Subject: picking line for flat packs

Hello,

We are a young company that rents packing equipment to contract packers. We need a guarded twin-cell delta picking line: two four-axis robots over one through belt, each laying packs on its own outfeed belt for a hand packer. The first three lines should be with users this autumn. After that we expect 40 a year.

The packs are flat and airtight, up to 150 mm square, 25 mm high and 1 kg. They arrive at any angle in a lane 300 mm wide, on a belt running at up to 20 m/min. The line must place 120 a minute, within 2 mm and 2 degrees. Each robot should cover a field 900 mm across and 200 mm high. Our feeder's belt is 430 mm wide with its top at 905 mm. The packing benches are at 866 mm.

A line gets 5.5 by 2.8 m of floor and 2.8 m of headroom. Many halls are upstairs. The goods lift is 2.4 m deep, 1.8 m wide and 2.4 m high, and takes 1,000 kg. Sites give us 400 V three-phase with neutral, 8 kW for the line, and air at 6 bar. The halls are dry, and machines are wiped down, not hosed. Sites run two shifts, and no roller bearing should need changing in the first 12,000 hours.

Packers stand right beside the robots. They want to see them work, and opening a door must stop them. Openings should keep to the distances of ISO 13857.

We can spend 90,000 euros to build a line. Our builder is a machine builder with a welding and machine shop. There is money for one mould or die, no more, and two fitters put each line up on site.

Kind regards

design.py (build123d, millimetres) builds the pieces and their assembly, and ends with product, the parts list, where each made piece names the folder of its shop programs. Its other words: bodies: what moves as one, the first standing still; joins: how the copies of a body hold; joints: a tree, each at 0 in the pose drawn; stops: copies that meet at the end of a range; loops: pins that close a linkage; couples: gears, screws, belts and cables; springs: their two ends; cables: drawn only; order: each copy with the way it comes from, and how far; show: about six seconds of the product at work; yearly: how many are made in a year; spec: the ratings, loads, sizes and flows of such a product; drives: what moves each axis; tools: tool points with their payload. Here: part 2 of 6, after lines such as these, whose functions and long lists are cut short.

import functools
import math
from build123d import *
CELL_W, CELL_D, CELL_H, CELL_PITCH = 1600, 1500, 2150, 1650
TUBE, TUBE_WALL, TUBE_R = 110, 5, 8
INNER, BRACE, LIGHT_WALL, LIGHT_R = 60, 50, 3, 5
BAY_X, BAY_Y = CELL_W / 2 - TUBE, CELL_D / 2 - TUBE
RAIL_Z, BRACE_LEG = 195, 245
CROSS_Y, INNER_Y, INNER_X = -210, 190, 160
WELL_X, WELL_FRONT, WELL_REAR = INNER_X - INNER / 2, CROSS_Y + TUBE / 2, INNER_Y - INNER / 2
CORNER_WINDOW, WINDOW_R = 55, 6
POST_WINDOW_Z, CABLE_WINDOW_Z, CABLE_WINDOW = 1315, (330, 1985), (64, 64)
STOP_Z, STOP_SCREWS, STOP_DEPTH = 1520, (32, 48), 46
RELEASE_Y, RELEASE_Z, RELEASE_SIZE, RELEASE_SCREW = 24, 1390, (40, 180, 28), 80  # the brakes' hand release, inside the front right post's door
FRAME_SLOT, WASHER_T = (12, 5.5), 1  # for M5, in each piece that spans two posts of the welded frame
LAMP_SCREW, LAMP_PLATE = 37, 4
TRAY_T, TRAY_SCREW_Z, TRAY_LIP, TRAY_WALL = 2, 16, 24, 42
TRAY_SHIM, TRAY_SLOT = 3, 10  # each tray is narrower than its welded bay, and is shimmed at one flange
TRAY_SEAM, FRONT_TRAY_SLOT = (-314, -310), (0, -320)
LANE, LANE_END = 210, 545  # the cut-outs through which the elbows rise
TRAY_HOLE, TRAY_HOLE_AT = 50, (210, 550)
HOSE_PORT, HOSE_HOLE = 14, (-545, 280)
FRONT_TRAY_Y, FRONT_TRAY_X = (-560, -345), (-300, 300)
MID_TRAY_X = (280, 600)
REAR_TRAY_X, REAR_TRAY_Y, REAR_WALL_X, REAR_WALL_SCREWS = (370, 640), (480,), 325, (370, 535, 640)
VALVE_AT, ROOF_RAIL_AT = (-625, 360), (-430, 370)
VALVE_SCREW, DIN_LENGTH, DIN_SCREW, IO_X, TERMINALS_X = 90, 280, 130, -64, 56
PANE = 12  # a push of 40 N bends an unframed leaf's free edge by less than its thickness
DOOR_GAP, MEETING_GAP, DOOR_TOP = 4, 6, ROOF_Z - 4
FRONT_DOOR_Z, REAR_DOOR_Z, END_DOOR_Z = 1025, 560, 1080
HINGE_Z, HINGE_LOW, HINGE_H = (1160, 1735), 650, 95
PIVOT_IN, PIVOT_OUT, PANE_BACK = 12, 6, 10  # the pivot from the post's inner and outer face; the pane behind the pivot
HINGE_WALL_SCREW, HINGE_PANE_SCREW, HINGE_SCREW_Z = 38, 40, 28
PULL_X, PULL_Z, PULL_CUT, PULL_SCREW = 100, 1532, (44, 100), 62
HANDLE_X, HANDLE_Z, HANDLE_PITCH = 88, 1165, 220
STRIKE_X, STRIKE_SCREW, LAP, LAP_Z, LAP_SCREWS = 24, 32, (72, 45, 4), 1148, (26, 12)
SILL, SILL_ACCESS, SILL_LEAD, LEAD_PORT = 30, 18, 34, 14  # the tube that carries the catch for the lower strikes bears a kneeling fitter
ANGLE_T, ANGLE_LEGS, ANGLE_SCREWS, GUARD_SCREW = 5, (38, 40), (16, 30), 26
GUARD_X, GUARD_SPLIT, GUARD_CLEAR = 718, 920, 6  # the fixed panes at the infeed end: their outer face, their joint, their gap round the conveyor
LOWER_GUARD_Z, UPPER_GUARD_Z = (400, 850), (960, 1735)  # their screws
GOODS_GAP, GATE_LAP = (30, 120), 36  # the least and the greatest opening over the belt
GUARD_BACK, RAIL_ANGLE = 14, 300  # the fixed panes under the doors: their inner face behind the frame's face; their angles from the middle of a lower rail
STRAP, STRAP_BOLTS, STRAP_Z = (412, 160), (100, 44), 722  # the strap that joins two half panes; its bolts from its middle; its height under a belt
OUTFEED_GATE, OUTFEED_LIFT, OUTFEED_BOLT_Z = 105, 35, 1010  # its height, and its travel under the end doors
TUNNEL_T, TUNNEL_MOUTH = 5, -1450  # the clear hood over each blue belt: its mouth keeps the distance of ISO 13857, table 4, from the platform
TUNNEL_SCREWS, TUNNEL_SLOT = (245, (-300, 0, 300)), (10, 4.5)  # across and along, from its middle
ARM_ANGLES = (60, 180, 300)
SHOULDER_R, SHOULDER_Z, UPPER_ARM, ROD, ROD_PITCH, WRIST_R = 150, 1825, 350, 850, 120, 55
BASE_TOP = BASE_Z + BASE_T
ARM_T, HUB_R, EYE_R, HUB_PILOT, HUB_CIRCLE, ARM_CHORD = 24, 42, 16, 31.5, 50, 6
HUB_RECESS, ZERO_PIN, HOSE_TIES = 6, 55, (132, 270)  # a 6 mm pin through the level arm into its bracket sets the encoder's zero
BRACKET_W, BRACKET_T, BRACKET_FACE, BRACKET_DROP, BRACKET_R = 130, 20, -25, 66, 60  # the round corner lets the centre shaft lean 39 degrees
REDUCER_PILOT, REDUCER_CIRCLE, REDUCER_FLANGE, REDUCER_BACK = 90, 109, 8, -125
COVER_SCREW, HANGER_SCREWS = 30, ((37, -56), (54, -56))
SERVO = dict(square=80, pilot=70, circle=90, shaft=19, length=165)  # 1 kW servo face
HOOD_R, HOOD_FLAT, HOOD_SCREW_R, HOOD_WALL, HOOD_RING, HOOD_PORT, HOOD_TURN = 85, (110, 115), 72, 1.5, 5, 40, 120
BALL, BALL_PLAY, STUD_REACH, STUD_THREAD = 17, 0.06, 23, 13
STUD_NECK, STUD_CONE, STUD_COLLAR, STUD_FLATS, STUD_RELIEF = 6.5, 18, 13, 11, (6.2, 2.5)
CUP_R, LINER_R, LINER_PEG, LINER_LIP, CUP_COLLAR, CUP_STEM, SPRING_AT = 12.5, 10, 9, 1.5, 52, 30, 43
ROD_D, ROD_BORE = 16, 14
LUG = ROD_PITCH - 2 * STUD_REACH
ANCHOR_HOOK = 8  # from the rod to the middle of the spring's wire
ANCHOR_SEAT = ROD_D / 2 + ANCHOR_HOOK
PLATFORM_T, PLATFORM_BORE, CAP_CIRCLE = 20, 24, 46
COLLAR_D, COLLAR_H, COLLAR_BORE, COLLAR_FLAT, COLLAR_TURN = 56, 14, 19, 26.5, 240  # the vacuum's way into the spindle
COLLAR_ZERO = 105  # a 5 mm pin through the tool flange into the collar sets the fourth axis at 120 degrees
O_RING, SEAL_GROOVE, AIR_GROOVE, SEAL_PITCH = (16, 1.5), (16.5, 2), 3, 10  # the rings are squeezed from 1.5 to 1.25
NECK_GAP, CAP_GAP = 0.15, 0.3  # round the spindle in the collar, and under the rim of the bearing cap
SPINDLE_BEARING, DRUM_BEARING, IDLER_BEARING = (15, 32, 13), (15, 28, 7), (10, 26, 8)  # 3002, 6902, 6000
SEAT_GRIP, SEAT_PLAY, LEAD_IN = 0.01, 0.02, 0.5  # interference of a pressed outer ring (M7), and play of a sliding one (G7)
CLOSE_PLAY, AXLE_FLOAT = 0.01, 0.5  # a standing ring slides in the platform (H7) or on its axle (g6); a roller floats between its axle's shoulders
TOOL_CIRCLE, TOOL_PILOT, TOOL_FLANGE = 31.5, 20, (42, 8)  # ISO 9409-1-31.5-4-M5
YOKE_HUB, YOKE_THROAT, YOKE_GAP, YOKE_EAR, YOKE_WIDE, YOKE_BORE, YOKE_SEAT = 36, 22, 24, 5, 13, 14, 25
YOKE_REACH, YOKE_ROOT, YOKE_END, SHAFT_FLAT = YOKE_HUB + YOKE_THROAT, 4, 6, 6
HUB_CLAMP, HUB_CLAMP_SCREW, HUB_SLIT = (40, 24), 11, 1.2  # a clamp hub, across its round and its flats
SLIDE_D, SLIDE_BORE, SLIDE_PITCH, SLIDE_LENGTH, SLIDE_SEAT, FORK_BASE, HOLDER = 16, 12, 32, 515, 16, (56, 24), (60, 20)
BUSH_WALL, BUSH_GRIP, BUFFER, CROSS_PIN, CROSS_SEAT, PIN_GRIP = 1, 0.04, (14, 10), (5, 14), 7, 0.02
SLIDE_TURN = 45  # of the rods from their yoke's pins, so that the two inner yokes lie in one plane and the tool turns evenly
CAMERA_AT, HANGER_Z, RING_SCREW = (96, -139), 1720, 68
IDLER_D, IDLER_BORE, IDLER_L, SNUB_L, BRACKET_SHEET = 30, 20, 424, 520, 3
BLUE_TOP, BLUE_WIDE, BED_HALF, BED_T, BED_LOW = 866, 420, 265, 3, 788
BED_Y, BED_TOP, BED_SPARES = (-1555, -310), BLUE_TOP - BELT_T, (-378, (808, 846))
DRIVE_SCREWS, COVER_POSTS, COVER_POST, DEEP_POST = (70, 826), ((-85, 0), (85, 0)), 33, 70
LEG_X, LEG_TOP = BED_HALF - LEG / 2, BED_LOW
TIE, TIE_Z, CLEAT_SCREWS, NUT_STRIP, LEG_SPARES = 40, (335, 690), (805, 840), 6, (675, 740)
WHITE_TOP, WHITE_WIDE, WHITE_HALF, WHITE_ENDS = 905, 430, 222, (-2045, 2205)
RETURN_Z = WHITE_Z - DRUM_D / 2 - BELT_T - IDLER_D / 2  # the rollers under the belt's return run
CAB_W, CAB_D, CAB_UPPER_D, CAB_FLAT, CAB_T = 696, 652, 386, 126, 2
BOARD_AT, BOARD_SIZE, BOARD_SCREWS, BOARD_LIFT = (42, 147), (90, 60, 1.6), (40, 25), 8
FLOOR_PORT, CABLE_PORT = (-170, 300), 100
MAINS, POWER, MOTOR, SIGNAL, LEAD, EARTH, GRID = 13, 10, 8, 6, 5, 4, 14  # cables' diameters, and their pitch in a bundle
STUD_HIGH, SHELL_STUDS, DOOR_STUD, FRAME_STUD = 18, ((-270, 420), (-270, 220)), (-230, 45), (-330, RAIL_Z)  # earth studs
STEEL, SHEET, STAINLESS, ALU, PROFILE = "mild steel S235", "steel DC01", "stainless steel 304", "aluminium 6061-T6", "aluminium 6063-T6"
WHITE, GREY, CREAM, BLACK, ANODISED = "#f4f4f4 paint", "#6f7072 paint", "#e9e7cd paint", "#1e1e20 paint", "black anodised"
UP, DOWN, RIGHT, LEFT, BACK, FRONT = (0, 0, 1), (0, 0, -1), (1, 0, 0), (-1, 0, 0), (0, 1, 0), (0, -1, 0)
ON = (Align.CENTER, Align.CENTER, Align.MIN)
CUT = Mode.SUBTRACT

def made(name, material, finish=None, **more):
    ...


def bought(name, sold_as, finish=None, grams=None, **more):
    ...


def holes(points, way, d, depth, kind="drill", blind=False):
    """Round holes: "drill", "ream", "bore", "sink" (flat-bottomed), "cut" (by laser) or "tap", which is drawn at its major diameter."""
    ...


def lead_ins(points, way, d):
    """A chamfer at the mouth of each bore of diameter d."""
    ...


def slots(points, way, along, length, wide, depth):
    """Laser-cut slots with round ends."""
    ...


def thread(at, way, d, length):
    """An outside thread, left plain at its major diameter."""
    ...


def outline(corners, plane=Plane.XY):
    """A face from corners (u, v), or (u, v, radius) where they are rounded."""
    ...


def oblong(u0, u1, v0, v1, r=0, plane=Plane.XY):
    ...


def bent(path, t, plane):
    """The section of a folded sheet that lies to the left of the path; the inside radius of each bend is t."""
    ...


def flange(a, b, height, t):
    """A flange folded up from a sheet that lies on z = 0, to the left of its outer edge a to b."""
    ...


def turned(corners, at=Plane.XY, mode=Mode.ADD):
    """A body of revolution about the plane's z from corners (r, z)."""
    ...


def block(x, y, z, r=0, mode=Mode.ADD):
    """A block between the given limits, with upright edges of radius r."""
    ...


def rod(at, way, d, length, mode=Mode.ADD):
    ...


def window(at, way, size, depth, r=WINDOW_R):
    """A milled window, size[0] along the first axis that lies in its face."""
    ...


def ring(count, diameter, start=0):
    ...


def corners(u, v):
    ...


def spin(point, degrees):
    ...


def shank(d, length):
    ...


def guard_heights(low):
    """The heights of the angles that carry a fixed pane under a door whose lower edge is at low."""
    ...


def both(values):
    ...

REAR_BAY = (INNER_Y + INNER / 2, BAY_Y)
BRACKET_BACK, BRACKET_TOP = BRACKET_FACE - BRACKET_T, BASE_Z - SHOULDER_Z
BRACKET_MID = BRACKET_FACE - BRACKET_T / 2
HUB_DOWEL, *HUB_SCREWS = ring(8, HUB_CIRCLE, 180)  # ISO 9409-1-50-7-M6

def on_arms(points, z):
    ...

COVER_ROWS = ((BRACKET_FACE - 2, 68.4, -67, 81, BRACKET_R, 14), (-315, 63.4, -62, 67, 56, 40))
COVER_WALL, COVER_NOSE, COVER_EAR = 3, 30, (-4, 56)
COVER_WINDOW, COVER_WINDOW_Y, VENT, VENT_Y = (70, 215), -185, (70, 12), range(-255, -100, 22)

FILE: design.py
POWER_PORT, ENCODER_PORT, HOOD_PORT_Z = REDUCER_BACK - SERVO["length"] + 62, REDUCER_BACK - SERVO["length"] + 12, 1975


def cover_body(wall):
    """The cover's outside, or with its wall its hollow."""
    with BuildPart() as part:
        loft([outline([(wall - w, low + wall, a - wall), (w - wall, low + wall, a - wall), (w - wall, high - wall, b - wall), (wall - w, high - wall, b - wall)], Plane.XZ.offset(-y - k * wall))
              for k, (y, w, low, high, a, b) in enumerate(COVER_ROWS)])
        fillet(part.faces().sort_by(Axis.Y)[0].edges(), COVER_NOSE - wall)
    return part.part


def moulded_cover():
    """The cover as it leaves the mould: its rim sits on the bracket, with an ear on each side."""
    tip, outside, hollow = COVER_ROWS[0][0], cover_body(0), cover_body(COVER_WALL)
    with BuildPart() as part:
        add(outside)
        add(hollow, mode=CUT)
        for s, edge in zip((-1, 1), COVER_EAR):
            extrude(outline([(BRACKET_BACK, edge + 3 * s), (tip, edge), (tip, s * 90), (BRACKET_BACK, s * 90)], Plane.YZ), 80, both=True, mode=CUT)
    return part.part


@made("Drive cover", "ABS", "white plastic")
def make_drive_cover():
    blank = moulded_cover()
    with BuildPart() as part:
        add(blank)
        for s in (-1, 1):
            holes([(s * COVER_ROWS[0][1], BRACKET_MID, COVER_SCREW)], (-s, 0, 0), 4.5, COVER_WALL + 1)
        window((0, COVER_WINDOW_Y, COVER_ROWS[0][3]), DOWN, COVER_WINDOW, 26, 12)  # a hand reaches both sockets through it, and the warm air leaves
        for y in VENT_Y:  # the air rises past reducer and servo
            window((0, y, COVER_ROWS[0][2]), UP, VENT, 20, 5)
    return part.part


# The hood of the turn servo is welded from four sheets; its flat back is drawn toward +x.
HOOD_HIGH, HOOD_GAP = CELL_H - BASE_TOP - HOOD_WALL, math.degrees(math.asin(HOOD_FLAT[1] / 2 / HOOD_R))


def hood_port(grow, x):
    """The port is open to the rim, so that the hood drops over the plugged-in cables."""
    half = HOOD_PORT / 2 + grow
    top = HOOD_PORT_Z - BASE_TOP + half
    return outline([(-half, 0), (half, 0), (half, top, half), (-half, top, half)], Plane.YZ.offset(x))


@made("Hood shell", SHEET, BLACK)
def make_hood_shell():
    with BuildPart() as part:
        revolve(oblong(HOOD_R - HOOD_WALL, HOOD_R, 0, HOOD_HIGH, 0, Plane((0, 0, 0), x_dir=spin(RIGHT, HOOD_GAP), z_dir=spin(FRONT, HOOD_GAP))), Axis.Z, 360 - 2 * HOOD_GAP)
    return part.part


@made("Hood back", SHEET, BLACK)
def make_hood_back():
    (x, y, _), reach = spin((HOOD_R, 0, 0), HOOD_GAP), HOOD_FLAT[0]
    with BuildPart() as part:
        extrude(bent([(x, -y), (reach, -y), (reach, y), (x, y)], HOOD_WALL, Plane.XY), HOOD_HIGH)
        extrude(hood_port(0, reach), -HOOD_WALL, mode=CUT)
    return part.part


@bought("Hood grommet", f"U-shaped rubber grommet for a {HOOD_PORT} notch in {HOOD_WALL} sheet", "black rubber", 6, material="rubber EPDM")
def make_hood_grommet():
    inside = HOOD_FLAT[0] - HOOD_WALL
    with BuildPart() as part:
        for grow, x, thick in ((2, inside - 2, 2), (0, inside, HOOD_WALL), (4, HOOD_FLAT[0], 2)):
            extrude(hood_port(grow, x), thick)
        extrude(hood_port(-3, inside - 2), HOOD_WALL + 4, mode=CUT)
    return part.part


@made("Hood lid", SHEET, BLACK)
def make_hood_lid():
    with BuildPart() as part:
        rod((0, 0, 0), UP, 2 * HOOD_R, HOOD_WALL)
        block((0, HOOD_FLAT[0]), both([HOOD_FLAT[1] / 2]), (0, HOOD_WALL), 2 * HOOD_WALL)
        holes([(0, 0, 0)], UP, 55, HOOD_WALL, "cut")
    return part.part


@made("Hood ring", SHEET, BLACK)
def make_hood_ring():
    with BuildPart() as part:
        rod((0, 0, 0), UP, 2 * (HOOD_R - HOOD_WALL) - 0.1, HOOD_RING)
        holes([(0, 0, 0)], UP, 124, HOOD_RING, "cut")
        block((0, HOOD_R), both([HOOD_PORT / 2]), (0, HOOD_RING), mode=CUT)  # the cables pass here
        holes(on_arms([(HOOD_SCREW_R, 0)], 0), UP, 4, HOOD_RING, "tap")
    return part.part


# ------------------------------------------------------------------ Arms, rods and platform
ARM_TAPER = math.asin((HUB_R - EYE_R) / UPPER_ARM)
ARM_NODES = (64, 96, 137, 175, 210, 243, 274, 304)


def arm_window(k):
    """The triangular window of the lattice between two nodes; they point up and down in turn."""
    edge = lambda x: (HUB_R - ARM_CHORD - x * math.sin(ARM_TAPER)) / math.cos(ARM_TAPER)
    side, a, b, c = (-1) ** k, ARM_NODES[max(k - 1, 0)] + 7 * (k > 0), ARM_NODES[k], ARM_NODES[k + 1] - 7
    return outline([(a, side * edge(a), 4.5), (b, -side * edge(b), 4.5), (c, side * edge(c), 4.5)], Plane.XZ)


@made("Upper arm", ALU, ANODISED)
def make_upper_arm():
    s, c = math.sin(ARM_TAPER), math.cos(ARM_TAPER)
    with BuildPart() as part:
        with BuildSketch(Plane.XZ):
            Circle(HUB_R)
            with Locations((UPPER_ARM, 0)):
                Circle(EYE_R)
            Polygon((HUB_R * s, -HUB_R * c), (UPPER_ARM + EYE_R * s, -EYE_R * c), (UPPER_ARM + EYE_R * s, EYE_R * c), (HUB_R * s, HUB_R * c), align=None)
        extrude(amount=ARM_T / 2, both=True)
        extrude([arm_window(k) for k in range(len(ARM_NODES) - 1)], ARM_T, both=True, mode=CUT)
        for x, d, kind in ((0, HUB_PILOT, "bore"), (UPPER_ARM, 16, "ream"), (ZERO_PIN, 6, "ream")):
            holes([(x, ARM_T / 2, 0)], FRONT, d, ARM_T, kind)
            lead_ins([(x, ARM_T / 2, 0)], FRONT, d)
        holes([(x, ARM_T / 2, z) for x, z in HUB_SCREWS], FRONT, 6.6, ARM_T)
        holes([(HUB_DOWEL[0], -ARM_T / 2, 0)], BACK, 6, ARM_T, "ream")
        lead_ins([(HUB_DOWEL[0], -ARM_T / 2, 0)], BACK, 6)
    return part.part


@made("Hub pilot", "aluminium 7075-T6", ANODISED)
def make_hub_pilot():
    """Pressed through the arm up to its head; its tip centres the arm in the recess of the reducer's flange."""
    slip, press, tip = HUB_PILOT / 2 - 0.015, HUB_PILOT / 2 + 0.03, 1 - HUB_RECESS
    with BuildPart() as part:
        turned([(0, tip), (slip - 0.5, tip), (slip, tip + 0.5), (slip, 1), (press, 3), (press, ARM_T), (18, ARM_T), (18, ARM_T + 2), (0, ARM_T + 2)])
        holes([(0, 0, tip)], UP, 22, ARM_T + 2 - tip)
    return part.part


TIE_T, TIE_W, CABLE_TIE = 1.2, 4.8, "cable tie 4.8 x 120"


@bought("Arm tie", CABLE_TIE, "black plastic", 1, material="PA6")
def make_arm_tie():
    """Round the arm's upper chord and the hose beside it, which runs along z."""
    x, near, far = ARM_CHORD / 2, -ARM_T / 2, ARM_T / 2 + SIGNAL
    loop = lambda t: outline([(-x - t, near - t, t), (x + t, near - t, t), (x + t, far + t, x + t), (-x - t, far + t, x + t)])
    with BuildPart() as part:
        extrude(loop(TIE_T) - loop(0), TIE_W / 2, both=True)
        block((-x - 5, -x - 0.5), (-3, 3), both([TIE_W / 2 + 1]), 1)
    return part.part


@bought("Rod tie", CABLE_TIE, "black plastic", 1, material="PA6")
def make_rod_tie():
    with BuildPart() as part:
        extrude(belt_face([(0, 0, ROD_D / 2), (0, (ROD_D + SIGNAL) / 2, SIGNAL / 2)], TIE_T), TIE_W / 2, dir=UP, both=True)
        block((-3, 3), (-ROD_D / 2 - 5, -ROD_D / 2 - 0.3), both([TIE_W / 2 + 1]), 1)
    return part.part


@made("Elbow bar", "aluminium 7075-T6", ANODISED)
def make_elbow_bar():
    end, seat, press = LUG / 2, ARM_T / 2, 8.03
    with BuildPart() as part:
        turned([(0, -end), (7, -end), (7.5, 0.5 - end), (7.5, -seat - 2), (press, -seat), (press, seat), (10, seat), (10, seat + 3), (7.5, seat + 5.5), (7.5, end - 0.5), (7, end), (0, end)])
        for s in (-1, 1):
            holes([(0, 0, s * end)], (0, 0, -s), 8, STUD_THREAD + 2, "tap", blind=True)
    return part.part


@made("Ball stud", "stainless steel 420")
def make_ball_stud():
    tip, (relief, wide) = STUD_REACH + STUD_THREAD, STUD_RELIEF
    with BuildPart() as part:
        Sphere((BALL - BALL_PLAY) / 2)
        turned([(0, 0), (STUD_NECK / 2, 0), (STUD_NECK / 2, 14, 2), (STUD_COLLAR / 2, STUD_CONE), (STUD_COLLAR / 2, STUD_REACH), (relief / 2, STUD_REACH), (relief / 2, STUD_REACH + wide), (4, STUD_REACH + wide), (4, tip - 1), (3, tip), (0, tip)])
        fillet(part.edges().filter_by(GeomType.CIRCLE).filter_by(lambda e: abs(e.radius - STUD_NECK / 2) < 0.01).sort_by(Axis.Z)[0], 1.2)
        for s in (-1, 1):
            block((s * STUD_FLATS / 2, s * 8), (-8, 8), (12, STUD_REACH), mode=CUT)
        thread((0, 0, tip), DOWN, 8, STUD_THREAD - wide)
    return part.part


# A cup is drawn about its ball: the stem points down and the mouth toward -y.
CUP_STEP, CUP_CONE, LINER_HOLE = 16, 34, 6


@made("Rod cup", ALU, ANODISED)
def make_rod_cup():
    stem, tip = ROD_BORE / 2 - 0.06, -CUP_COLLAR - CUP_STEM
    with BuildPart() as part:
        Sphere(CUP_R)
        turned([(0, 0), (6, 0), (6, -28, 4), (ROD_D / 2, -CUP_CONE), (ROD_D / 2, -CUP_COLLAR), (stem, -CUP_COLLAR), (stem, tip + 1), (stem - 1, tip), (0, tip)])
        fillet(part.edges().filter_by(GeomType.CIRCLE).filter_by(lambda e: abs(e.radius - 6) < 0.01).sort_by(Axis.Z)[-1], 2)
        block(both([CUP_R + 1]), (-CUP_R - 1, 0), (-CUP_STEP, CUP_R + 1), mode=CUT)
        Sphere(LINER_R, mode=CUT)
        holes([(0, 0, 0)], BACK, LINER_PEG, CUP_R + 1, "ream")
        holes([(0, -ROD_D / 2, -SPRING_AT)], BACK, 4, ROD_D, "tap")
    return part.part


@made("Cup liner", "acetal (POM)", "black plastic", flexible=True)
def make_cup_liner():
    with BuildPart() as part:
        Sphere(LINER_R, arc_size1=0, align=None)
        turned([(0, 0), (0, -LINER_LIP), (9.2, -LINER_LIP), (LINER_R, 0)])  # this lip snaps over the ball
        rod((0, 0, 0), UP, LINER_PEG + 0.06, CUP_R - 1)
        Sphere(BALL / 2, mode=CUT)
        rod((0, 0, 0), UP, LINER_HOLE, CUP_R, CUT)
    return part.part


@bought("Forearm tube", f"carbon fibre tube {ROD_D} x {ROD_BORE}, cut to {ROD - 2 * CUP_COLLAR}", "#26262a plastic", 55, material="carbon fibre")
def make_forearm_tube():
    with BuildPart() as part:
        turned([(ROD_BORE / 2, -CUP_COLLAR), (ROD_D / 2, -CUP_COLLAR), (ROD_D / 2, CUP_COLLAR - ROD), (ROD_BORE / 2, CUP_COLLAR - ROD)])
    return part.part


@bought("Spring anchor", "spring anchor post M4 with eye", "blackened steel", 4, material="steel C45")
def make_spring_anchor():
    r = SPRING["outer"] / 2 - SPRING["wire"] - 0.02
    with BuildPart() as part:
        turned([(0, -10), (2, -10), (2, 0), (r, 0), (r, 11, 2), (0, 11)])
        for s in (-1, 1):
            block((s, 5 * s), (-5, 5), (3, 11), mode=CUT)
        rod((-1, 0, ANCHOR_HOOK + SPRING["wire"] / 2 - 1.5), RIGHT, 3, 2, CUT)  # the spring's hook bears on the eye's outer edge
        thread((0, 0, -10), UP, 4, 10)
    return part.part


SPRING = dict(wire=2, outer=14, active_coils=22, free_length=72, fitted_length=ROD_PITCH - 2 * ANCHOR_SEAT)  # pulls with 70 N


@made("Rod spring", "spring steel", "blackened steel")
def make_rod_spring():
    with BuildPart() as part:
        Cylinder(SPRING["outer"] / 2, SPRING["fitted_length"], align=ON)
        Cylinder(SPRING["outer"] / 2 - SPRING["wire"], SPRING["fitted_length"], align=ON, mode=CUT)
    return part.part


@made("Platform", ALU, ANODISED)
def make_platform():
    top, near, far, end = PLATFORM_T / 2, WRIST_R - 9, WRIST_R + 9, LUG / 2
    lobe = [(near, -end, 2), (far, -end, 2), (far, end, 2), (near, end, 2), (near, 22, 5.5), (*spin((33, 0), 60)[:2], 12), (*spin((near, -22), 120)[:2], 5.5)]
    with BuildPart() as part:
        extrude(outline([(*spin(c[:2], a)[:2], c[2]) for a in ARM_ANGLES for c in lobe]), top, both=True)
        holes([(0, 0, top)], DOWN, SPINDLE_BEARING[1] + CLOSE_PLAY, SPINDLE_BEARING[2], "bore", blind=True)
        holes([(0, 0, top)], DOWN, PLATFORM_BORE, PLATFORM_T, "bore")
        lead_ins([(0, 0, top)], DOWN, SPINDLE_BEARING[1] + CLOSE_PLAY)
        lead_ins([(0, 0, -top)], UP, PLATFORM_BORE)
        holes(on_arms([(CAP_CIRCLE / 2, 0)], top), DOWN, 4.5, PLATFORM_T)
        holes(on_arms([(42, -11), (42, 11)], top), DOWN, 13, PLATFORM_T)  # lightening
        for a in ARM_ANGLES:
            for s in (-1, 1):
                holes([spin((WRIST_R, s * end, 0), a)], spin((0, -s, 0), a), 8, STUD_THREAD + 2, "tap", blind=True)
    return part.part


@made("Bearing cap", ALU, ANODISED)
def make_bearing_cap():
    """Its land clamps the bearing's outer ring on the platform's shoulder."""
    land = SPINDLE_BEARING[1] / 2 - 0.2
    with BuildPart() as part:
        turned([(12, 0), (land, 0), (land, CAP_GAP), (30, CAP_GAP), (30, 4), (29, 5), (18, 5), (16, 9), (12, 9)])
        holes(on_arms([(CAP_CIRCLE / 2, 0)], 5), DOWN, 4.5, 5)
    return part.part


SPINDLE_SEAT = PLATFORM_T / 2 - SPINDLE_BEARING[2]
COLLAR_TOP, COLLAR_LOW = -PLATFORM_T / 2, -PLATFORM_T / 2 - COLLAR_H
PORT_Z, FLANGE_BACK, FLANGE_FACE = (COLLAR_TOP + COLLAR_LOW) / 2, COLLAR_LOW - 1, COLLAR_LOW - 1 - TOOL_FLANGE[1]
SPINDLE_TIP, FLAT_START = PLATFORM_T / 2 + YOKE_SEAT - 1, PLATFORM_T / 2 + 8
SEAL_Z, PILOT_DEPTH, FACE_GLAND = [PORT_Z + v for v in both([SEAL_PITCH / 2])], 4, 1.2
SPINDLE_GROOVES = [(SEAL_Z[0], SEAL_GROOVE[1]), (PORT_Z, AIR_GROOVE), (SEAL_Z[1], SEAL_GROOVE[1])]  # middle and width


@made("Vacuum collar", ALU, ANODISED)
def make_vacuum_collar():
    """It stands still under the platform, and leads the vacuum to the spindle's groove between two O-rings."""
    r, bore, spigot, top = COLLAR_D / 2, COLLAR_BORE / 2, PLATFORM_BORE / 2 - 0.02, COLLAR_TOP + 3
    with BuildPart() as part:
        turned([(bore, top), (bore, COLLAR_LOW + 0.8), (bore + 0.4, COLLAR_LOW), (r - 0.5, COLLAR_LOW), (r, COLLAR_LOW + 0.5), (r, COLLAR_TOP), (spigot, COLLAR_TOP), (spigot, top - 0.5), (spigot - 0.5, top)])
        block((COLLAR_FLAT, r + 1), both([r]), (COLLAR_LOW, COLLAR_TOP), mode=CUT)
        holes([(COLLAR_FLAT, 0, PORT_Z)], LEFT, 5, 6, "tap", blind=True)
        holes([(COLLAR_FLAT, 0, PORT_Z)], LEFT, AIR_GROOVE, COLLAR_FLAT - bore + 1)
        holes(on_arms([(CAP_CIRCLE / 2, 0)], COLLAR_TOP), DOWN, 4, COLLAR_H, "tap")
        holes([(*ring(1, TOOL_CIRCLE, COLLAR_ZERO)[0], COLLAR_LOW)], UP, 5, 6, "ream", blind=True)
    return part.part


def spindle_side():
    """The spindle's outside from its tip to its flange face, without the grooves."""
    rim, neck, seat, r = TOOL_FLANGE[0] / 2, COLLAR_BORE / 2 - NECK_GAP, SPINDLE_BEARING[0] / 2 + 0.005, YOKE_BORE / 2 - 0.015
    return [(r - 0.5, SPINDLE_TIP), (r, SPINDLE_TIP - 0.5), (r, PLATFORM_T / 2 - 0.5), (seat, PLATFORM_T / 2 - 1.5), (seat, SPINDLE_SEAT), (neck - 0.4, SPINDLE_SEAT), (neck, SPINDLE_SEAT - 1),
            (neck, FLANGE_BACK), (rim, FLANGE_BACK), (rim, FLANGE_FACE + 0.5), (rim - 0.5, FLANGE_FACE)]


@made("Tool spindle", STAINLESS)
def make_tool_spindle():
    with BuildPart() as part:
        turned([(0, SPINDLE_TIP), *spindle_side(), (0, FLANGE_FACE)])
        for z, wide in SPINDLE_GROOVES:
            revolve(oblong(SEAL_GROOVE[0] / 2, COLLAR_BORE, z - wide / 2, z + wide / 2, 0, Plane.XZ), Axis.Z, mode=CUT)
        block((SHAFT_FLAT, 8), (-5, 5), (FLAT_START, SPINDLE_TIP), mode=CUT)
        holes([(0, 0, FLANGE_FACE)], UP, TOOL_PILOT, PILOT_DEPTH, "bore", blind=True)
        holes([(0, 0, FLANGE_FACE)], UP, 4, PORT_Z + 2 - FLANGE_FACE, blind=True)
        holes([(SEAL_GROOVE[0] / 2, 0, PORT_Z)], LEFT, 2.5, SEAL_GROOVE[0])
        holes([(x, y, FLANGE_FACE) for x, y in ring(4, TOOL_CIRCLE)], UP, 5, TOOL_FLANGE[1], "tap")
        holes([(*ring(1, TOOL_CIRCLE, 225)[0], FLANGE_FACE)], UP, 5, TOOL_FLANGE[1], "ream")
    return part.part


HOLDER_NOSE, CUP_HIGH = 14, 20


@made("Cup holder", ALU, ANODISED)
def make_cup_holder():
    """An O-ring round the boss on its pilot seals it to the spindle."""
    rim, pilot, step, boss = TOOL_FLANGE[0] / 2, TOOL_PILOT / 2 - 0.015, PILOT_DEPTH - FACE_GLAND, PILOT_DEPTH - 0.2
    with BuildPart() as part:
        turned([(0, boss), (O_RING[0] / 2, boss), (O_RING[0] / 2, step), (pilot - 0.3, step), (pilot, step - 0.3), (pilot, 0), (rim, 0), (rim, -5), (10, -5), (10, 0.5 - HOLDER_NOSE), (9.5, -HOLDER_NOSE), (0, -HOLDER_NOSE)])
        holes([(0, 0, -HOLDER_NOSE)], UP, 9.7, 8, "tap", blind=True)  # G1/8
        holes([(0, 0, -HOLDER_NOSE)], UP, 5, HOLDER_NOSE + boss)
        holes([(x, y, 0) for x, y in ring(4, TOOL_CIRCLE)], DOWN, 5.5, 5)
    return part.part


@bought("Suction cup", "bellows suction cup 40 with G1/8 fitting", "#3a3a3c rubber", 18, material="silicone")
def make_suction_cup():
    with BuildPart() as part:
        turned([(2.5, 6), (4.85, 6), (4.85, 0), (9, 0), (9, -5), (16, -9, 1), (10, -13, 1), (20, -CUP_HIGH), (18.5, -CUP_HIGH), (2.5, -13)])
        thread((0, 0, 6), DOWN, 9.7, 6)
    return part.part


@bought("Hose fitting", "push-in fitting M5 for 6 mm hose", "black plastic", 4)
def make_hose_fitting():
    with BuildPart() as part:
        turned([(1.2, -4.5), (2.5, -4.5), (2.5, 0), (3.5, 0), (3.5, 12), (5, 13), (5, 24), (3, 24), (3, 15), (1.2, 15)])
        thread((0, 0, -4.5), UP, 5, 4.5)
    return part.part


# ------------------------------------------------------------------ Centre shaft
# Yokes are drawn about the joint's centre, with the hub toward +z and the pins along y.
EAR_OUT, EAR_ROOT = YOKE_GAP / 2 + YOKE_EAR, YOKE_THROAT + 6
YOKE_SCREW_Z, HUB_END = YOKE_REACH - YOKE_SEAT + 9, YOKE_REACH - 10
EAR_BORE, SLIDE_BUSH = CROSS_PIN[0] + 2 * BUSH_WALL, SLIDE_D + 2 * BUSH_WALL
CROSS_END = YOKE_GAP / 2 - BUSH_WALL - 0.04  # the cross runs between the flanges of its bushes, which take the thrust


def ears():
    extrude(outline([(-YOKE_WIDE / 2, EAR_ROOT), (-YOKE_WIDE / 2, -YOKE_WIDE / 2, YOKE_END), (YOKE_WIDE / 2, -YOKE_WIDE / 2, YOKE_END), (YOKE_WIDE / 2, EAR_ROOT)], Plane.XZ), EAR_OUT, both=True)
    extrude(oblong(-YOKE_GAP / 2, YOKE_GAP / 2, -20, YOKE_THROAT, YOKE_ROOT, Plane.YZ), YOKE_WIDE, both=True, mode=CUT)
    holes([(0, -EAR_OUT, 0)], BACK, EAR_BORE, 2 * EAR_OUT, "ream")
    for s in (-1, 1):
        lead_ins([(0, s * EAR_OUT, 0)], (0, -s, 0), EAR_BORE)

@made("Hub yoke", ALU, ANODISED)
def make_hub_yoke():
    """Two screws draw its slit hub shut on the shaft, and a set screw clocks it on the flat."""
    r, flat, bore, floor = HUB_CLAMP[0] / 2, HUB_CLAMP[1] / 2, YOKE_BORE / 2, YOKE_REACH - YOKE_SEAT
    with BuildPart() as part:
        ears()
        turned([(0, EAR_ROOT), (r, EAR_ROOT), (r, HUB_END - 0.5), (r - 0.5, HUB_END), (9.5, HUB_END), (9.5, YOKE_REACH), (bore + LEAD_IN, YOKE_REACH), (bore, YOKE_REACH - LEAD_IN), (bore, floor), (0, floor)])
        for s in (-1, 1):
            block((s * flat, s * r), both([r]), (EAR_ROOT, HUB_END), mode=CUT)
        block(both([HUB_SLIT / 2]), both([r]), (floor, YOKE_REACH), mode=CUT)
        holes([(flat, y, YOKE_SCREW_Z) for y in both([HUB_CLAMP_SCREW])], LEFT, 4.5, flat - HUB_SLIT / 2)
        holes([(-flat, y, YOKE_SCREW_Z) for y in both([HUB_CLAMP_SCREW])], RIGHT, 4, flat - HUB_SLIT / 2, "tap")
        holes([(flat, 0, YOKE_SCREW_Z)], LEFT, 5, 6, "tap")
    return part.part


@made("Rod yoke", ALU, ANODISED)
def make_rod_yoke():
    r, top = FORK_BASE[0] / 2, YOKE_THROAT + FORK_BASE[1]
    seats = [spin((0, y, top), SLIDE_TURN) for y in both([SLIDE_PITCH / 2])]
    with BuildPart() as part:
        ears()
        turned([(0, EAR_ROOT), (r, EAR_ROOT), (r, top - 0.5), (r - 0.5, top), (0, top)])
        holes(seats, DOWN, SLIDE_D + 0.1, SLIDE_SEAT, "sink", blind=True)
        lead_ins(seats, DOWN, SLIDE_D + 0.1)
        holes([(0, 0, top)], DOWN, 4, 10, "tap", blind=True)
    return part.part


@made("Joint cross", "steel C45", "blackened steel")
def make_joint_cross():
    end = CROSS_END
    with BuildPart() as part:
        extrude(outline([(*spin(c, a)[:2], r) for a in (0, 90, 180, 270) for c, r in (((end, -5), 0), ((end, 5), 0), ((5, 5), 3.5))]), 5, both=True)
        for a in (0, 90, 180, 270):
            holes([spin((end, 0, 0), a)], spin(LEFT, a), CROSS_PIN[0] - PIN_GRIP, CROSS_SEAT, "ream", blind=True)
            lead_ins([spin((end, 0, 0), a)], spin(LEFT, a), CROSS_PIN[0] - PIN_GRIP)
    return part.part


@bought("Cross pin", "hardened pull dowel DIN 7979 {} m6 x {}, tapped M3".format(*CROSS_PIN), "steel", 2, material="bearing steel 100Cr6")
def make_cross_pin():
    r, length = CROSS_PIN[0] / 2, CROSS_PIN[1]
    with BuildPart() as part:
        turned([(0, 0), (r - 0.5, 0), (r, 0.5), (r, length), (1.25, length), (1.25, length - 6), (0, length - 6)])
    return part.part


def bush(bore, play, flange_d, length):
    """Drawn as it is sold, with its flange under z = 0. Pressed into an H7 hole, its bore closes by the grip and keeps the play."""
    inner, outer = (bore + play + BUSH_GRIP) / 2, (bore + BUSH_GRIP) / 2 + BUSH_WALL
    with BuildPart() as part:
        turned([(inner + 0.3, -BUSH_WALL), (flange_d / 2, -BUSH_WALL), (flange_d / 2, 0), (outer, 0), (outer, length - 0.8), (outer - 0.3, length), (inner + 0.3, length), (inner, length - 0.3), (inner, 0.3 - BUSH_WALL)])
    return part.part


@bought("Pin bush", "flanged polymer bush 5 x 7 x 5", "#d9cf7a plastic", 0.2, material="acetal (POM)")
def make_pin_bush():
    return bush(CROSS_PIN[0], 0.03, 11, YOKE_EAR - BUSH_WALL)


@bought("Slide bush", "flanged polymer bush 16 x 18 x 21", "#d9cf7a plastic", 1.8, material="acetal (POM)")
def make_slide_bush():
    return bush(SLIDE_D, 0.07, 22, HOLDER[1])


@bought("Slide rod", f"ground carbon fibre tube {SLIDE_D} x {SLIDE_BORE}, wound at +-45 degrees for torsion, cut to {SLIDE_LENGTH}", "#26262a plastic", 70, material="carbon fibre")
def make_slide_rod():
    with BuildPart() as part:
        turned([(SLIDE_BORE / 2, 0), (SLIDE_D / 2, 0), (SLIDE_D / 2, SLIDE_LENGTH), (SLIDE_BORE / 2, SLIDE_LENGTH)])
    return part.part


@bought("Slide buffer", "polyurethane buffer {} x {} with M4 stud".format(*BUFFER), "#3a3a3c rubber", 4, material="TPU")
def make_slide_buffer():
    with BuildPart() as part:
        turned([*shank(4, 8), (BUFFER[0] / 2, 0), (BUFFER[0] / 2, BUFFER[1], 1.5), (0, BUFFER[1])])
        thread((0, 0, -8), UP, 4, 8)
    return part.part


@made("Slide holder", ALU, ANODISED)
def make_slide_holder():
    r, high = HOLDER[0] / 2, HOLDER[1]
    rods, bushes = [(0, y, 0) for y in both([SLIDE_PITCH / 2])], [(x, 0, 0) for x in both([SLIDE_PITCH / 2])]
    with BuildPart() as part:
        turned([(0, 0), (r - 2, 0), (r, 2), (r, high - 2), (r - 2, high), (0, high)])
        for places, d, kind in ((rods, SLIDE_D + 0.1, "drill"), (bushes, SLIDE_BUSH, "ream")):
            holes(places, UP, d, high, kind)
            lead_ins(places, UP, d)
    return part.part


# ------------------------------------------------------------------ Cell camera
HANGER_T, CAMERA_SCREW = 5, 10


@made("Camera hanger", STEEL, BLACK)
def make_camera_hanger():
    x, y, low = *CAMERA_AT, HANGER_Z - SHOULDER_Z
    inner, end = HANGER_SCREWS[0][0] - 10, y - RING_SCREW - 10
    with BuildPart() as part:
        extrude(bent([(end, low), (BRACKET_FACE + HANGER_T, low), (BRACKET_FACE + HANGER_T, HANGER_SCREWS[0][1] + 9)], HANGER_T, Plane.YZ.offset(inner)), x + 20 - inner)
        extrude(outline([(inner, BRACKET_FACE - 15), (x - 20, BRACKET_FACE - 45), (x - 20, end), (inner, end)], Plane.XY.offset(low)), HANGER_T, mode=CUT)
        holes([(u, BRACKET_FACE, z) for u, z in HANGER_SCREWS], BACK, 5.5, HANGER_T)
        holes([(x, y + v, low) for v in both([RING_SCREW])], UP, 4.5, HANGER_T)
        holes([(x, y + v, low) for v in both([CAMERA_SCREW])], UP, 3.4, HANGER_T)
    return part.part


@bought("Ring light", "LED ring light 165, 24 V 14 W", "#2b2b2d paint", 420)
def make_ring_light():
    with BuildPart() as part:
        turned([(58, -44, 4), (82, -44, 8), (82, -22, 8), (58, -22, 4)])
        for y in both([RING_SCREW]):
            rod((0, y, 0), DOWN, 10, 24)
        holes([(0, y, 0) for y in both([RING_SCREW])], DOWN, 4, 10, "tap")
    return part.part


def camera():
    with BuildPart() as part:
        block((-20, 20), (-20, 20), (-34, 0), 4)
        turned([(0, -34), (14, -34), (14, -40), (17, -40), (17, -66), (14, -66), (14, -63), (0, -62)])
        holes([(0, y, 0) for y in both([CAMERA_SCREW])], DOWN, 3, 7, "tap")
    return part.part


@bought("Camera", "global-shutter GigE camera with C-mount lens, 24 V 3 W", "#2b2b2d paint", 190)
def make_camera():
    return camera()


@bought("Bar camera", "GigE colour camera with C-mount lens, 24 V 3 W", "#e4e4e6 paint", 190)
def make_bar_camera():
    return camera()


# ------------------------------------------------------------------ Roof trays
# Trays are drawn as they lie in the roof, with their undersides on z = 0.
def tray(x, y, lips, screws):
    """lips: side -> (from, to, height) of the flange there. screws: side -> places along it."""
    (x0, x1), (y0, y1), bend = x, y, 2 * TRAY_T
    block(x, y, (0, TRAY_T))
    for side, (a, b, high) in lips.items():
        at = {FRONT: lambda u: (u, y0), RIGHT: lambda u: (x1, u), BACK: lambda u: (u, y1), LEFT: lambda u: (x0, u)}[side]
        start, end = (at(a), at(b)) if side in (FRONT, RIGHT) else (at(b), at(a))
        inner = Vector(*at(b + TRAY_T)) - Vector(side) * (bend + TRAY_T)
        block((at(a - TRAY_T)[0], inner.X), (at(a - TRAY_T)[1], inner.Y), (0, TRAY_T), mode=CUT)  # bend relief
        flange(start, end, high, TRAY_T)
        slots([(*at(u), TRAY_SCREW_Z) for u in screws[side]], -Vector(side), spin(side, 90), TRAY_SLOT, 5.5, TRAY_T)


def shimmed(bay):
    return bay[0] + TRAY_SHIM, bay[1]


def lane(angle):
    extrude(oblong(0, LANE_END, -LANE / 2, LANE / 2, 5, Plane.XY.rotated((0, 0, angle))), TRAY_T, mode=CUT)


MID_BAY, MID_X, REAR_X = (WELL_FRONT, WELL_REAR), (INNER_X + INNER / 2, BAY_X), (INNER / 2, BAY_X)
FRONT_BAY = (-BAY_Y, CROSS_Y - TUBE / 2 - 2)


def mirrored(pair):
    return tuple(-v for v in pair[::-1])


@made("Front tray", SHEET, GREY)
def make_front_tray():
    ends = (FRONT_BAY[0] + 16, FRONT_BAY[1] - 10, TRAY_WALL)
    with BuildPart() as part:
        tray((-BAY_X, BAY_X - TRAY_SHIM), FRONT_BAY, {LEFT: ends, RIGHT: ends, FRONT: (16 - BAY_X, BAY_X - 16, TRAY_LIP)}, {LEFT: FRONT_TRAY_Y, RIGHT: FRONT_TRAY_Y, FRONT: FRONT_TRAY_X})
        lane(300)
        slots([(*FRONT_TRAY_SLOT, 0)], UP, spin(RIGHT, 300), 30, 8, TRAY_T)
    return part.part


def middle_tray(side):
    x = (MID_X[0] + 2, MID_X[1] - 2)
    x, screws = (x, MID_TRAY_X) if side > 0 else (mirrored(x), mirrored(MID_TRAY_X))
    with BuildPart() as part:
        tray(x, shimmed(MID_BAY), {s: (x[0] + 10, x[1] - 10, TRAY_LIP) for s in (FRONT, BACK)}, {FRONT: screws, BACK: screws})
        if side < 0:
            lane(180)
    return part.part


@made("Middle left tray", SHEET, GREY)
def make_middle_left_tray():
    return middle_tray(-1)


@made("Middle right tray", SHEET, GREY)
def make_middle_right_tray():
    return middle_tray(1)


VALVE_SCREWS = [(VALVE_AT[0], VALVE_AT[1] + v) for v in both([VALVE_SCREW])]
ROOF_RAIL_SCREWS = [(ROOF_RAIL_AT[0] + u, ROOF_RAIL_AT[1]) for u in both([DIN_SCREW])]
INNER_LIP = (REAR_BAY[0] + 90, REAR_BAY[1] - 16, TRAY_LIP)


@made("Rear left tray", SHEET, GREY)
def make_rear_left_tray():
    x, screws = (2 - BAY_X, -REAR_X[0]), mirrored(REAR_TRAY_X)
    with BuildPart() as part:
        tray(x, shimmed(REAR_BAY), {BACK: (x[0] + 10, -REAR_WALL_X, TRAY_WALL), FRONT: (x[0] + 10, x[1] - 16, TRAY_LIP), RIGHT: INNER_LIP}, {BACK: mirrored(REAR_WALL_SCREWS), FRONT: screws, RIGHT: REAR_TRAY_Y})
        block(TRAY_SEAM, (REAR_BAY[0] + 60, REAR_BAY[1]), (0, TRAY_T), mode=CUT)
        holes([(-TRAY_HOLE_AT[0], TRAY_HOLE_AT[1], 0)], UP, TRAY_HOLE, TRAY_T, "cut")
        holes([(*HOSE_HOLE, 0)], UP, HOSE_PORT, TRAY_T, "cut")
        holes([(*p, 0) for p in VALVE_SCREWS + ROOF_RAIL_SCREWS], UP, 4.5, TRAY_T, "cut")
    return part.part


@made("Rear right tray", SHEET, GREY)
def make_rear_right_tray():
    x = (REAR_X[0], BAY_X - 2)
    with BuildPart() as part:
        tray(x, shimmed(REAR_BAY), {BACK: (REAR_WALL_X, x[1] - 10, TRAY_WALL), FRONT: (REAR_WALL_X, x[1] - 10, TRAY_LIP), LEFT: INNER_LIP}, {BACK: REAR_WALL_SCREWS, FRONT: REAR_TRAY_X, LEFT: REAR_TRAY_Y})
        holes([(*TRAY_HOLE_AT, 0)], UP, TRAY_HOLE, TRAY_T, "cut")
        lane(60)
    return part.part


@bought("Tray shim", f"slotted shim 20 x 16 for M5, {TRAY_SHIM} thick, from a set of 0.5 to 6", "stainless steel", 6, material=STAINLESS)
def make_tray_shim():
    with BuildPart() as part:
        block((-10, 10), (-8, 8), (0, TRAY_SHIM), 2)
        slots([(0, -8, 0)], UP, BACK, 21.5, 5.5, TRAY_SHIM)
    return part.part


# ------------------------------------------------------------------ Devices on the roof and the frame
RAIL_HIGH = 7.5


@bought("Device rail", f"top-hat rail EN 60715 TH35-7.5, cut to {DIN_LENGTH}", "zinc steel", 95, material=SHEET)
def make_device_rail():
    half = [(13.5, 0), (13.5, RAIL_HIGH - 1), (17.5, RAIL_HIGH - 1), (17.5, RAIL_HIGH), (12.5, RAIL_HIGH), (12.5, 1)]
    with BuildPart() as part:
        extrude(outline(half + [(-y, z) for y, z in half[::-1]], Plane.YZ), DIN_LENGTH / 2, both=True)
        holes([(x, 0, 0) for x in both([DIN_SCREW])], UP, 4.5, 1)
    return part.part


def rail_device(wide, tall, deep, slices=1):
    """A device that clips on the 35 mm rail: stepped, with a row of terminals on each step."""
    half, back = tall / 2, RAIL_HIGH
    side = [(0, back), (17.5, back), (17.5, back - 1), (16.9, back - 1), (17.5, back - 3), (half, back - 3), (half, 0.7 * deep), (half - 16, 0.7 * deep), (half - 16, deep), (0, deep)]
    with BuildPart() as part:
        extrude(outline(side[1:-1] + [(-y, z) for y, z in side[-2:0:-1]], Plane.YZ), wide / 2, both=True)
        for k in range(1, slices):
            x = wide * (k / slices - 0.5)
            block((x - 1, x + 1), (-half, half), (0.55 * deep, deep), mode=CUT)
    return part.part


@bought("Remote IO", "EtherCAT I/O station, 16 in, 16 out, 24 V 6 W", "#303032 plastic", 380)
def make_remote_io():
    return rail_device(108, 100, 78, 7)


@bought("Terminal row", "row of 24 double-level feed-through and earth terminals with plug-in bridges, 2.5 mm2, 24 A", "#48484a plastic", 260)
def make_terminal_row():
    return rail_device(120, 62, 56, 8)


@bought("Valve block", "valve block with vacuum ejector, blow-off valve and vacuum switch, 24 V 4 W", "#4a4a4c paint", 1100)
def make_valve_block():
    with BuildPart() as part:
        block((-40, 40), both([VALVE_SCREW + 10]), (0, 6), 4)
        block((-40, 40), both([VALVE_SCREW - 10]), (6, 72), 4)
        for x in (-20, 20):
            for y in (-55, -20):
                rod((x, y, 72), DOWN, 18, 8, CUT)
        holes([(0, y, 0) for y in both([VALVE_SCREW])], UP, 4, 6, "tap")
    return part.part


@made("Brake board", "FR4", "green")
def make_brake_board():
    wide, deep, thick = BOARD_SIZE
    with BuildPart() as part:
        block(both([wide / 2]), both([deep / 2]), (0, thick), 2)
        holes([(x, y, 0) for x, y in corners(*BOARD_SCREWS)], UP, 3.2, thick)
    return part.part


@bought("Board post", f"hexagon standoff M3 x {BOARD_LIFT}, male and female", "zinc steel", 1.6, material=STEEL)
def make_board_post():
    with BuildPart() as part:
        extrude(outline(ring(6, 5.5 / math.cos(math.pi / 6))), BOARD_LIFT)
        rod((0, 0, 0), DOWN, 3, 6)
        thread((0, 0, -6), UP, 3, 6)
        holes([(0, 0, BOARD_LIFT)], DOWN, 3, 6, "tap")
    return part.part


def standoff(name, across, high, d, material):
    @bought(name, f"weld-on standoff {across} x {high}, tapped M{d}", "steel", round(across ** 2 * high / 180), material=material)
    def make():
        with BuildPart() as part:
            rod((0, 0, 0), UP, across, high)
            holes([(0, 0, 0)], UP, d, min(2.4 * d, high - 1), "tap")
        return part.part
    return make


make_box_post, make_deep_box_post = (standoff(f"Box post {high}", 12, high, 5, STAINLESS) for high in (COVER_POST, DEEP_POST))
make_panel_post = standoff("Panel post", 12, COVER_POST, 5, STEEL)


def earth_point(screwed=0):
    with BuildPart() as part:
        turned([(0, 0), (7, 0), (7, 3), (3, 3), (3, STUD_HIGH), (0, STUD_HIGH)])
        extrude(outline(ring(6, 10 / math.cos(math.pi / 6)), Plane.XY.offset(3)), 11)
        if screwed:
            rod((0, 0, 0), DOWN, 6, screwed)
            thread((0, 0, -screwed), UP, 6, screwed)
    return part.part


@bought("Earth stud", "weld-on earth stud M6 with nuts and ring lug, masked from the paint", "zinc steel", 14, material=STEEL)
def make_earth_stud():
    return earth_point()


@bought("Stand earth stud", "stainless weld-on earth stud M6 with nuts and ring lug", "stainless steel", 14, material=STAINLESS)
def make_stand_earth_stud():
    return earth_point()


@bought("Profile earth stud", "screw-in earth stud M6 for slotted profile, with toothed washer, nuts and ring lug", "zinc steel", 16, material=STEEL)
def make_profile_earth_stud():
    return earth_point(screwed=7)


def grommet(hole, t):
    r, lip = hole / 2, min(2, hole / 14)
    turned([(r - 3, -2), (r + lip, -2), (r + lip, 0), (r, 0), (r, t), (r + 4, t), (r + 4, t + 2), (r - 3, t + 2)])


def open_grommet(name, hole, t):
    @bought(name, f"open rubber grommet for a {hole} hole in {t} sheet", "black rubber", hole / 7, material="rubber EPDM")
    def make():
        with BuildPart() as part:
            grommet(hole, t)
        return part.part
    return make


make_hose_grommet, make_tray_grommet = open_grommet("Hose grommet", HOSE_PORT, TRAY_T), open_grommet("Tray grommet", TRAY_HOLE, TRAY_T)
make_step_grommet, make_lead_grommet = open_grommet("Step grommet", CABLE_PORT, 2 * CAB_T), open_grommet("Lead grommet", LEAD_PORT, TUBE_WALL)


@bought("Window grommet", f"rubber edge frame for a window {CABLE_WINDOW[0]} x {CABLE_WINDOW[1]} in a {TUBE_WALL} wall", "black rubber", 14, material="rubber EPDM")
def make_window_grommet():
    x, y = (size / 2 for size in CABLE_WINDOW)
    with BuildPart() as part:
        for grow, z in ((2, (-2, 0)), (0, (0, TUBE_WALL)), (4, (TUBE_WALL, TUBE_WALL + 2))):
            block(both([x + grow]), both([y + grow]), z, WINDOW_R + grow)
        block(both([x - 3]), both([y - 3]), (-2, TUBE_WALL + 2), WINDOW_R - 3, CUT)
    return part.part


@made("Lamp plate", SHEET, GREY)
def make_lamp_plate():
    with BuildPart() as part:
        block((-45, 45), (-45, 45), (0, LAMP_PLATE), 3)
        holes([(s * LAMP_SCREW, s * LAMP_SCREW, 0) for s in (-1, 1)], UP, 4.5, LAMP_PLATE, "cut")
        holes([(0, 0, 0)], UP, 28, LAMP_PLATE, "cut")  # the cable hangs from the stem, clear of this edge
        holes([(x, 0, LAMP_PLATE) for x in (-22, 22)], DOWN, 4, LAMP_PLATE, "tap")
    return part.part


STACK_LIGHT, LAMP_R, LAMP_Z, LAMP_TIER = "stack light 60, three tiers, 24 V 6 W", 30, 140, 58


@bought("Stack light stem", STACK_LIGHT, "white plastic", 260)
def make_stack_light_stem():
    top = LAMP_Z + 3 * LAMP_TIER
    with BuildPart() as part:
        turned([(6, 0), (35, 0), (35, 5, 2), (14, 5), (14, 24), (21, 34, 8), (21, 58, 8), (11, 72), (11, 102), (LAMP_R, 106, 4), (LAMP_R, LAMP_Z), (12, LAMP_Z), (12, top), (LAMP_R, top), (LAMP_R, top + 14, 4), (0, top + 14), (0, 130), (6, 130)])
        for k in (1, 2):
            rod((0, 0, LAMP_Z + k * LAMP_TIER - 2), UP, 2 * LAMP_R, 4)
        holes([(x, 0, 0) for x in (-22, 22)], UP, 4.5, 5)
    return part.part


def lens(tier):
    low, high = LAMP_Z + tier * LAMP_TIER + 2 * (tier > 0), LAMP_Z + (tier + 1) * LAMP_TIER - 2 * (tier < 2)
    with BuildPart() as part:
        turned([(LAMP_R - 3, low), (LAMP_R, low), (LAMP_R, high), (LAMP_R - 3, high)])
    return part.part


@bought("Amber tier", STACK_LIGHT, "#e3b117 plastic", 45)
def make_amber_tier():
    return lens(0)


@bought("Red tier", STACK_LIGHT, "#b5121f plastic", 45)
def make_red_tier():
    return lens(1)


@bought("Green tier", STACK_LIGHT, "#55e046 plastic", 45)
def make_green_tier():
    return lens(2)


@made("Stop plate", STAINLESS)
def make_stop_plate():
    with BuildPart() as part:
        block((-44, 44), (-58, 58), (0, 2), 3)
        holes([(0, 0, 0)], UP, 22.5, 2, "cut")
        holes([(x, y, 0) for x, y in corners(*STOP_SCREWS)], UP, 4.5, 2, "cut")
    return part.part


@bought("Stop button", "emergency stop button 22 mm, two break contacts, 24 V 3 A", "#3a1012 plastic", 60)
def make_stop_button():
    with BuildPart() as part:
        turned([(0, -STOP_DEPTH), (10, -STOP_DEPTH), (10, -14), (11, -13), (11, 0), (15, 0), (15, 5), (9, 5), (9, 11), (15, 11), (15, 20, 5), (0, 21)])
        thread((0, 0, -13), UP, 22, 13)
    return part.part


@bought("Stop button nut", "ring nut M22 x 1.5 for push buttons", "black plastic", 3)
def make_stop_button_nut():
    with BuildPart() as part:
        extrude(outline(ring(8, 30)), 7)
        holes([(0, 0, 0)], UP, 22, 7, "tap")
    return part.part


@bought("Release station", "slim push-button box IP65 with one enabling and three brake-release buttons in guard collars, make contacts, 24 V 2 A", "#55565a plastic", 210)
def make_release_station():
    wide, high, deep = RELEASE_SIZE
    with BuildPart() as part:
        block(both([wide / 2]), both([high / 2]), (0, 4), 4)
        block(both([wide / 2]), both([RELEASE_SCREW - 10]), (4, deep), 4)
        for y in (52, 8, -22, -52):
            turned([(0, 0), (12, 0), (12, 8), (10, 8), (10, 5), (0, 5)], Plane((0, y, deep)))
        turned([(LEAD / 2, 0), (LEAD_PORT / 2 - 0.5, 0), (LEAD_PORT / 2 - 0.5, -TUBE_WALL - 4), (LEAD / 2, -TUBE_WALL - 4)])  # its lead leaves by a gland in its back
        holes([(0, y, 0) for y in both([RELEASE_SCREW])], UP, 4.5, 4)
    return part.part


# ------------------------------------------------------------------ Guard doors
# A pane is drawn lying flat: x from the meeting edge toward the hinges, y is its height over the floor.
def pane(opening, low, hinges, pull):
    reach, pivot = opening - DOOR_GAP, opening - PIVOT_IN
    with BuildPart() as part:
        block((MEETING_GAP / 2, reach), (low, DOOR_TOP), (0, PANE), 3)
        holes([(STRIKE_X, z, PANE) for z in (low + STRIKE_SCREW, DOOR_TOP - STRIKE_SCREW)], DOWN, 5, PANE)
        holes([(pivot - HINGE_PANE_SCREW, z + dz, PANE) for z in hinges for dz in both([HINGE_SCREW_Z])], DOWN, 6.5, PANE)
        if pull:
            extrude(oblong(PULL_X - PULL_CUT[0] / 2, PULL_X + PULL_CUT[0] / 2, PULL_Z - PULL_CUT[1] / 2, PULL_Z + PULL_CUT[1] / 2, 6), PANE, mode=CUT)
            holes([(PULL_X, PULL_Z + dz, PANE) for dz in both([PULL_SCREW])], DOWN, 5, PANE)
        else:
            holes([(HANDLE_X, HANDLE_Z + dz, PANE) for dz in both([HANDLE_PITCH / 2])], DOWN, 6.5, PANE)
            holes([(LAP_SCREWS[0], LAP_Z + dz, PANE) for dz in both(LAP_SCREWS[1:])], DOWN, 6.5, PANE)
    return part.part


REAR_HINGES = (HINGE_LOW, HINGE_Z[1])


@made("Front door", "PC", "clear")
def make_front_door():
    return pane(BAY_X, FRONT_DOOR_Z, HINGE_Z, True)


@made("End door", "PC", "clear")
def make_end_door():
    return pane(BAY_Y, END_DOOR_Z, HINGE_Z, True)


@made("Rear door", "PC", "clear")
def make_rear_door():
    return pane(BAY_X, REAR_DOOR_Z, REAR_HINGES, False)


GUARD_HALF, NOTCH_HALF = BAY_Y - DOOR_GAP, WHITE_HALF + GUARD_CLEAR
GATE_SCREWS = [(x, WHITE_TOP + GOODS_GAP[1] + GATE_LAP / 2) for x in both([NOTCH_HALF + GATE_LAP / 2])]


def guard_screws(heights):
    return [(x, z) for x in both([BAY_Y - GUARD_SCREW]) for z in heights]


def fixed_pane(half, heights):
    """From the corners of its right half."""
    extrude(outline(half + [(-x, z, r) for x, z, r in half[::-1]]), PANE)
    slots([(x, z, 0) for x, z in guard_screws(heights)], UP, RIGHT, *FRAME_SLOT, PANE)


@made("End guard", "PC", "clear")
def make_end_guard():
    """A fixed pane, notched for the goods. It stands inside the knee braces, and so shuts the corners too."""
    low, notch = GUARD_SPLIT + DOOR_GAP / 2, WHITE_TOP + GOODS_GAP[1]
    with BuildPart() as part:
        fixed_pane([(NOTCH_HALF, notch, 6), (NOTCH_HALF, low, 3), (GUARD_HALF, low, 3), (GUARD_HALF, DOOR_TOP, 3)], UPPER_GUARD_Z)
        holes([(x, z, PANE) for x, z in GATE_SCREWS], DOWN, 5.5, PANE)
    return part.part


@made("Lower guard", "PC", "clear")
def make_lower_guard():
    """It shuts the infeed end from the lower rail up, under and beside the conveyor."""
    low, top, notch = RAIL_Z + TUBE / 2 + DOOR_GAP, GUARD_SPLIT - DOOR_GAP / 2, RETURN_Z + IDLER_D / 2 - GUARD_CLEAR
    with BuildPart() as part:
        fixed_pane([(GUARD_HALF, low, 3), (GUARD_HALF, top, 3), (NOTCH_HALF, top, 3), (NOTCH_HALF, notch, 6)], LOWER_GUARD_Z)
    return part.part


@made("Infeed gate", "PC", "clear")
def make_infeed_gate():
    """It is bolted just above the goods. At its lowest, as drawn, no arm passes under it; for taller goods the site adds a tunnel."""
    travel = GOODS_GAP[1] - GOODS_GAP[0]
    with BuildPart() as part:
        block(both([NOTCH_HALF + GATE_LAP]), (WHITE_TOP + GOODS_GAP[0], WHITE_TOP + GOODS_GAP[1] + GATE_LAP), (0, PANE), 3)
        slots([(x, z - travel / 2, 0) for x, z in GATE_SCREWS], UP, BACK, travel + 5.5, 5.5, PANE)
    return part.part


# The fixed panes under the doors lie flat as the doors do. Each is screwed to angles, and its upper edge laps over the sill.
RAIL_TOP, SEAM = RAIL_Z + TUBE / 2, DOOR_GAP / 2
FRONT_STRAPS, OUTFEED_STRAPS = (TIE_Z[0], STRAP_Z), (STRAP_Z,)
OUTFEED_BOLTS = [(x, OUTFEED_BOLT_Z) for x, _ in GATE_SCREWS]
TUNNEL_HALF, TUNNEL_Y = BLUE_WIDE / 2 + GUARD_CLEAR, (TUNNEL_MOUTH, GUARD_BACK - CELL_D / 2)
TUNNEL_HOLES = [(x, sum(TUNNEL_Y) / 2 + v) for x in both(TUNNEL_SCREWS[:1]) for v in TUNNEL_SCREWS[1]]


def angle_screws(opening, low):
    """The screws in the right half of the pane under a door."""
    return [(RAIL_ANGLE, RAIL_TOP + GUARD_SCREW), *[(opening - GUARD_SCREW, z) for z in guard_heights(low)]]


def strap_bolts(heights):
    return [(x, z + v) for z in heights for x, v in corners(*STRAP_BOLTS)]


def half_pane(opening, low, notches, bolts):
    """One of two equal halves that slide in from the sides, round a conveyor. notches: the corners of its inner edge, downward."""
    bottom, top, reach = RAIL_TOP + DOOR_GAP, low - DOOR_GAP, opening - DOOR_GAP
    extrude(outline([(SEAM, bottom, 3), (reach, bottom, 3), (reach, top, 3), (notches[0][0], top, 3), *notches]), PANE)
    slots([(x, z, 0) for x, z in angle_screws(opening, low) + bolts if x > 0], UP, RIGHT, *FRAME_SLOT, PANE)


def tie_notch(reach, z, high):
    """The corners of a notch from the seam, round a tie that passes through the pane."""
    half = high / 2 + GUARD_CLEAR
    return [(SEAM, z + half, 3), (reach + GUARD_CLEAR, z + half, 6), (reach + GUARD_CLEAR, z - half, 6), (SEAM, z - half, 3)]


@made("Front guard", "PC", "clear")
def make_front_guard():
    """It shuts the front from the lower rail to the sill, round the blue conveyor's tunnel, bed and side tie."""
    wall, side = TUNNEL_HALF + TUNNEL_T + GUARD_CLEAR, BED_HALF + GUARD_CLEAR
    over, under = BED_TOP + TUNNEL_T + GUARD_CLEAR, BED_LOW - GUARD_CLEAR
    with BuildPart() as part:
        half_pane(BAY_X, FRONT_DOOR_Z, [(wall, over, 6), (side, over, 6), (side, under, 6), (SEAM, under, 3), *tie_notch(LEG_X + TIE / 2, TIE_Z[0], TIE)], strap_bolts(FRONT_STRAPS))
    return part.part
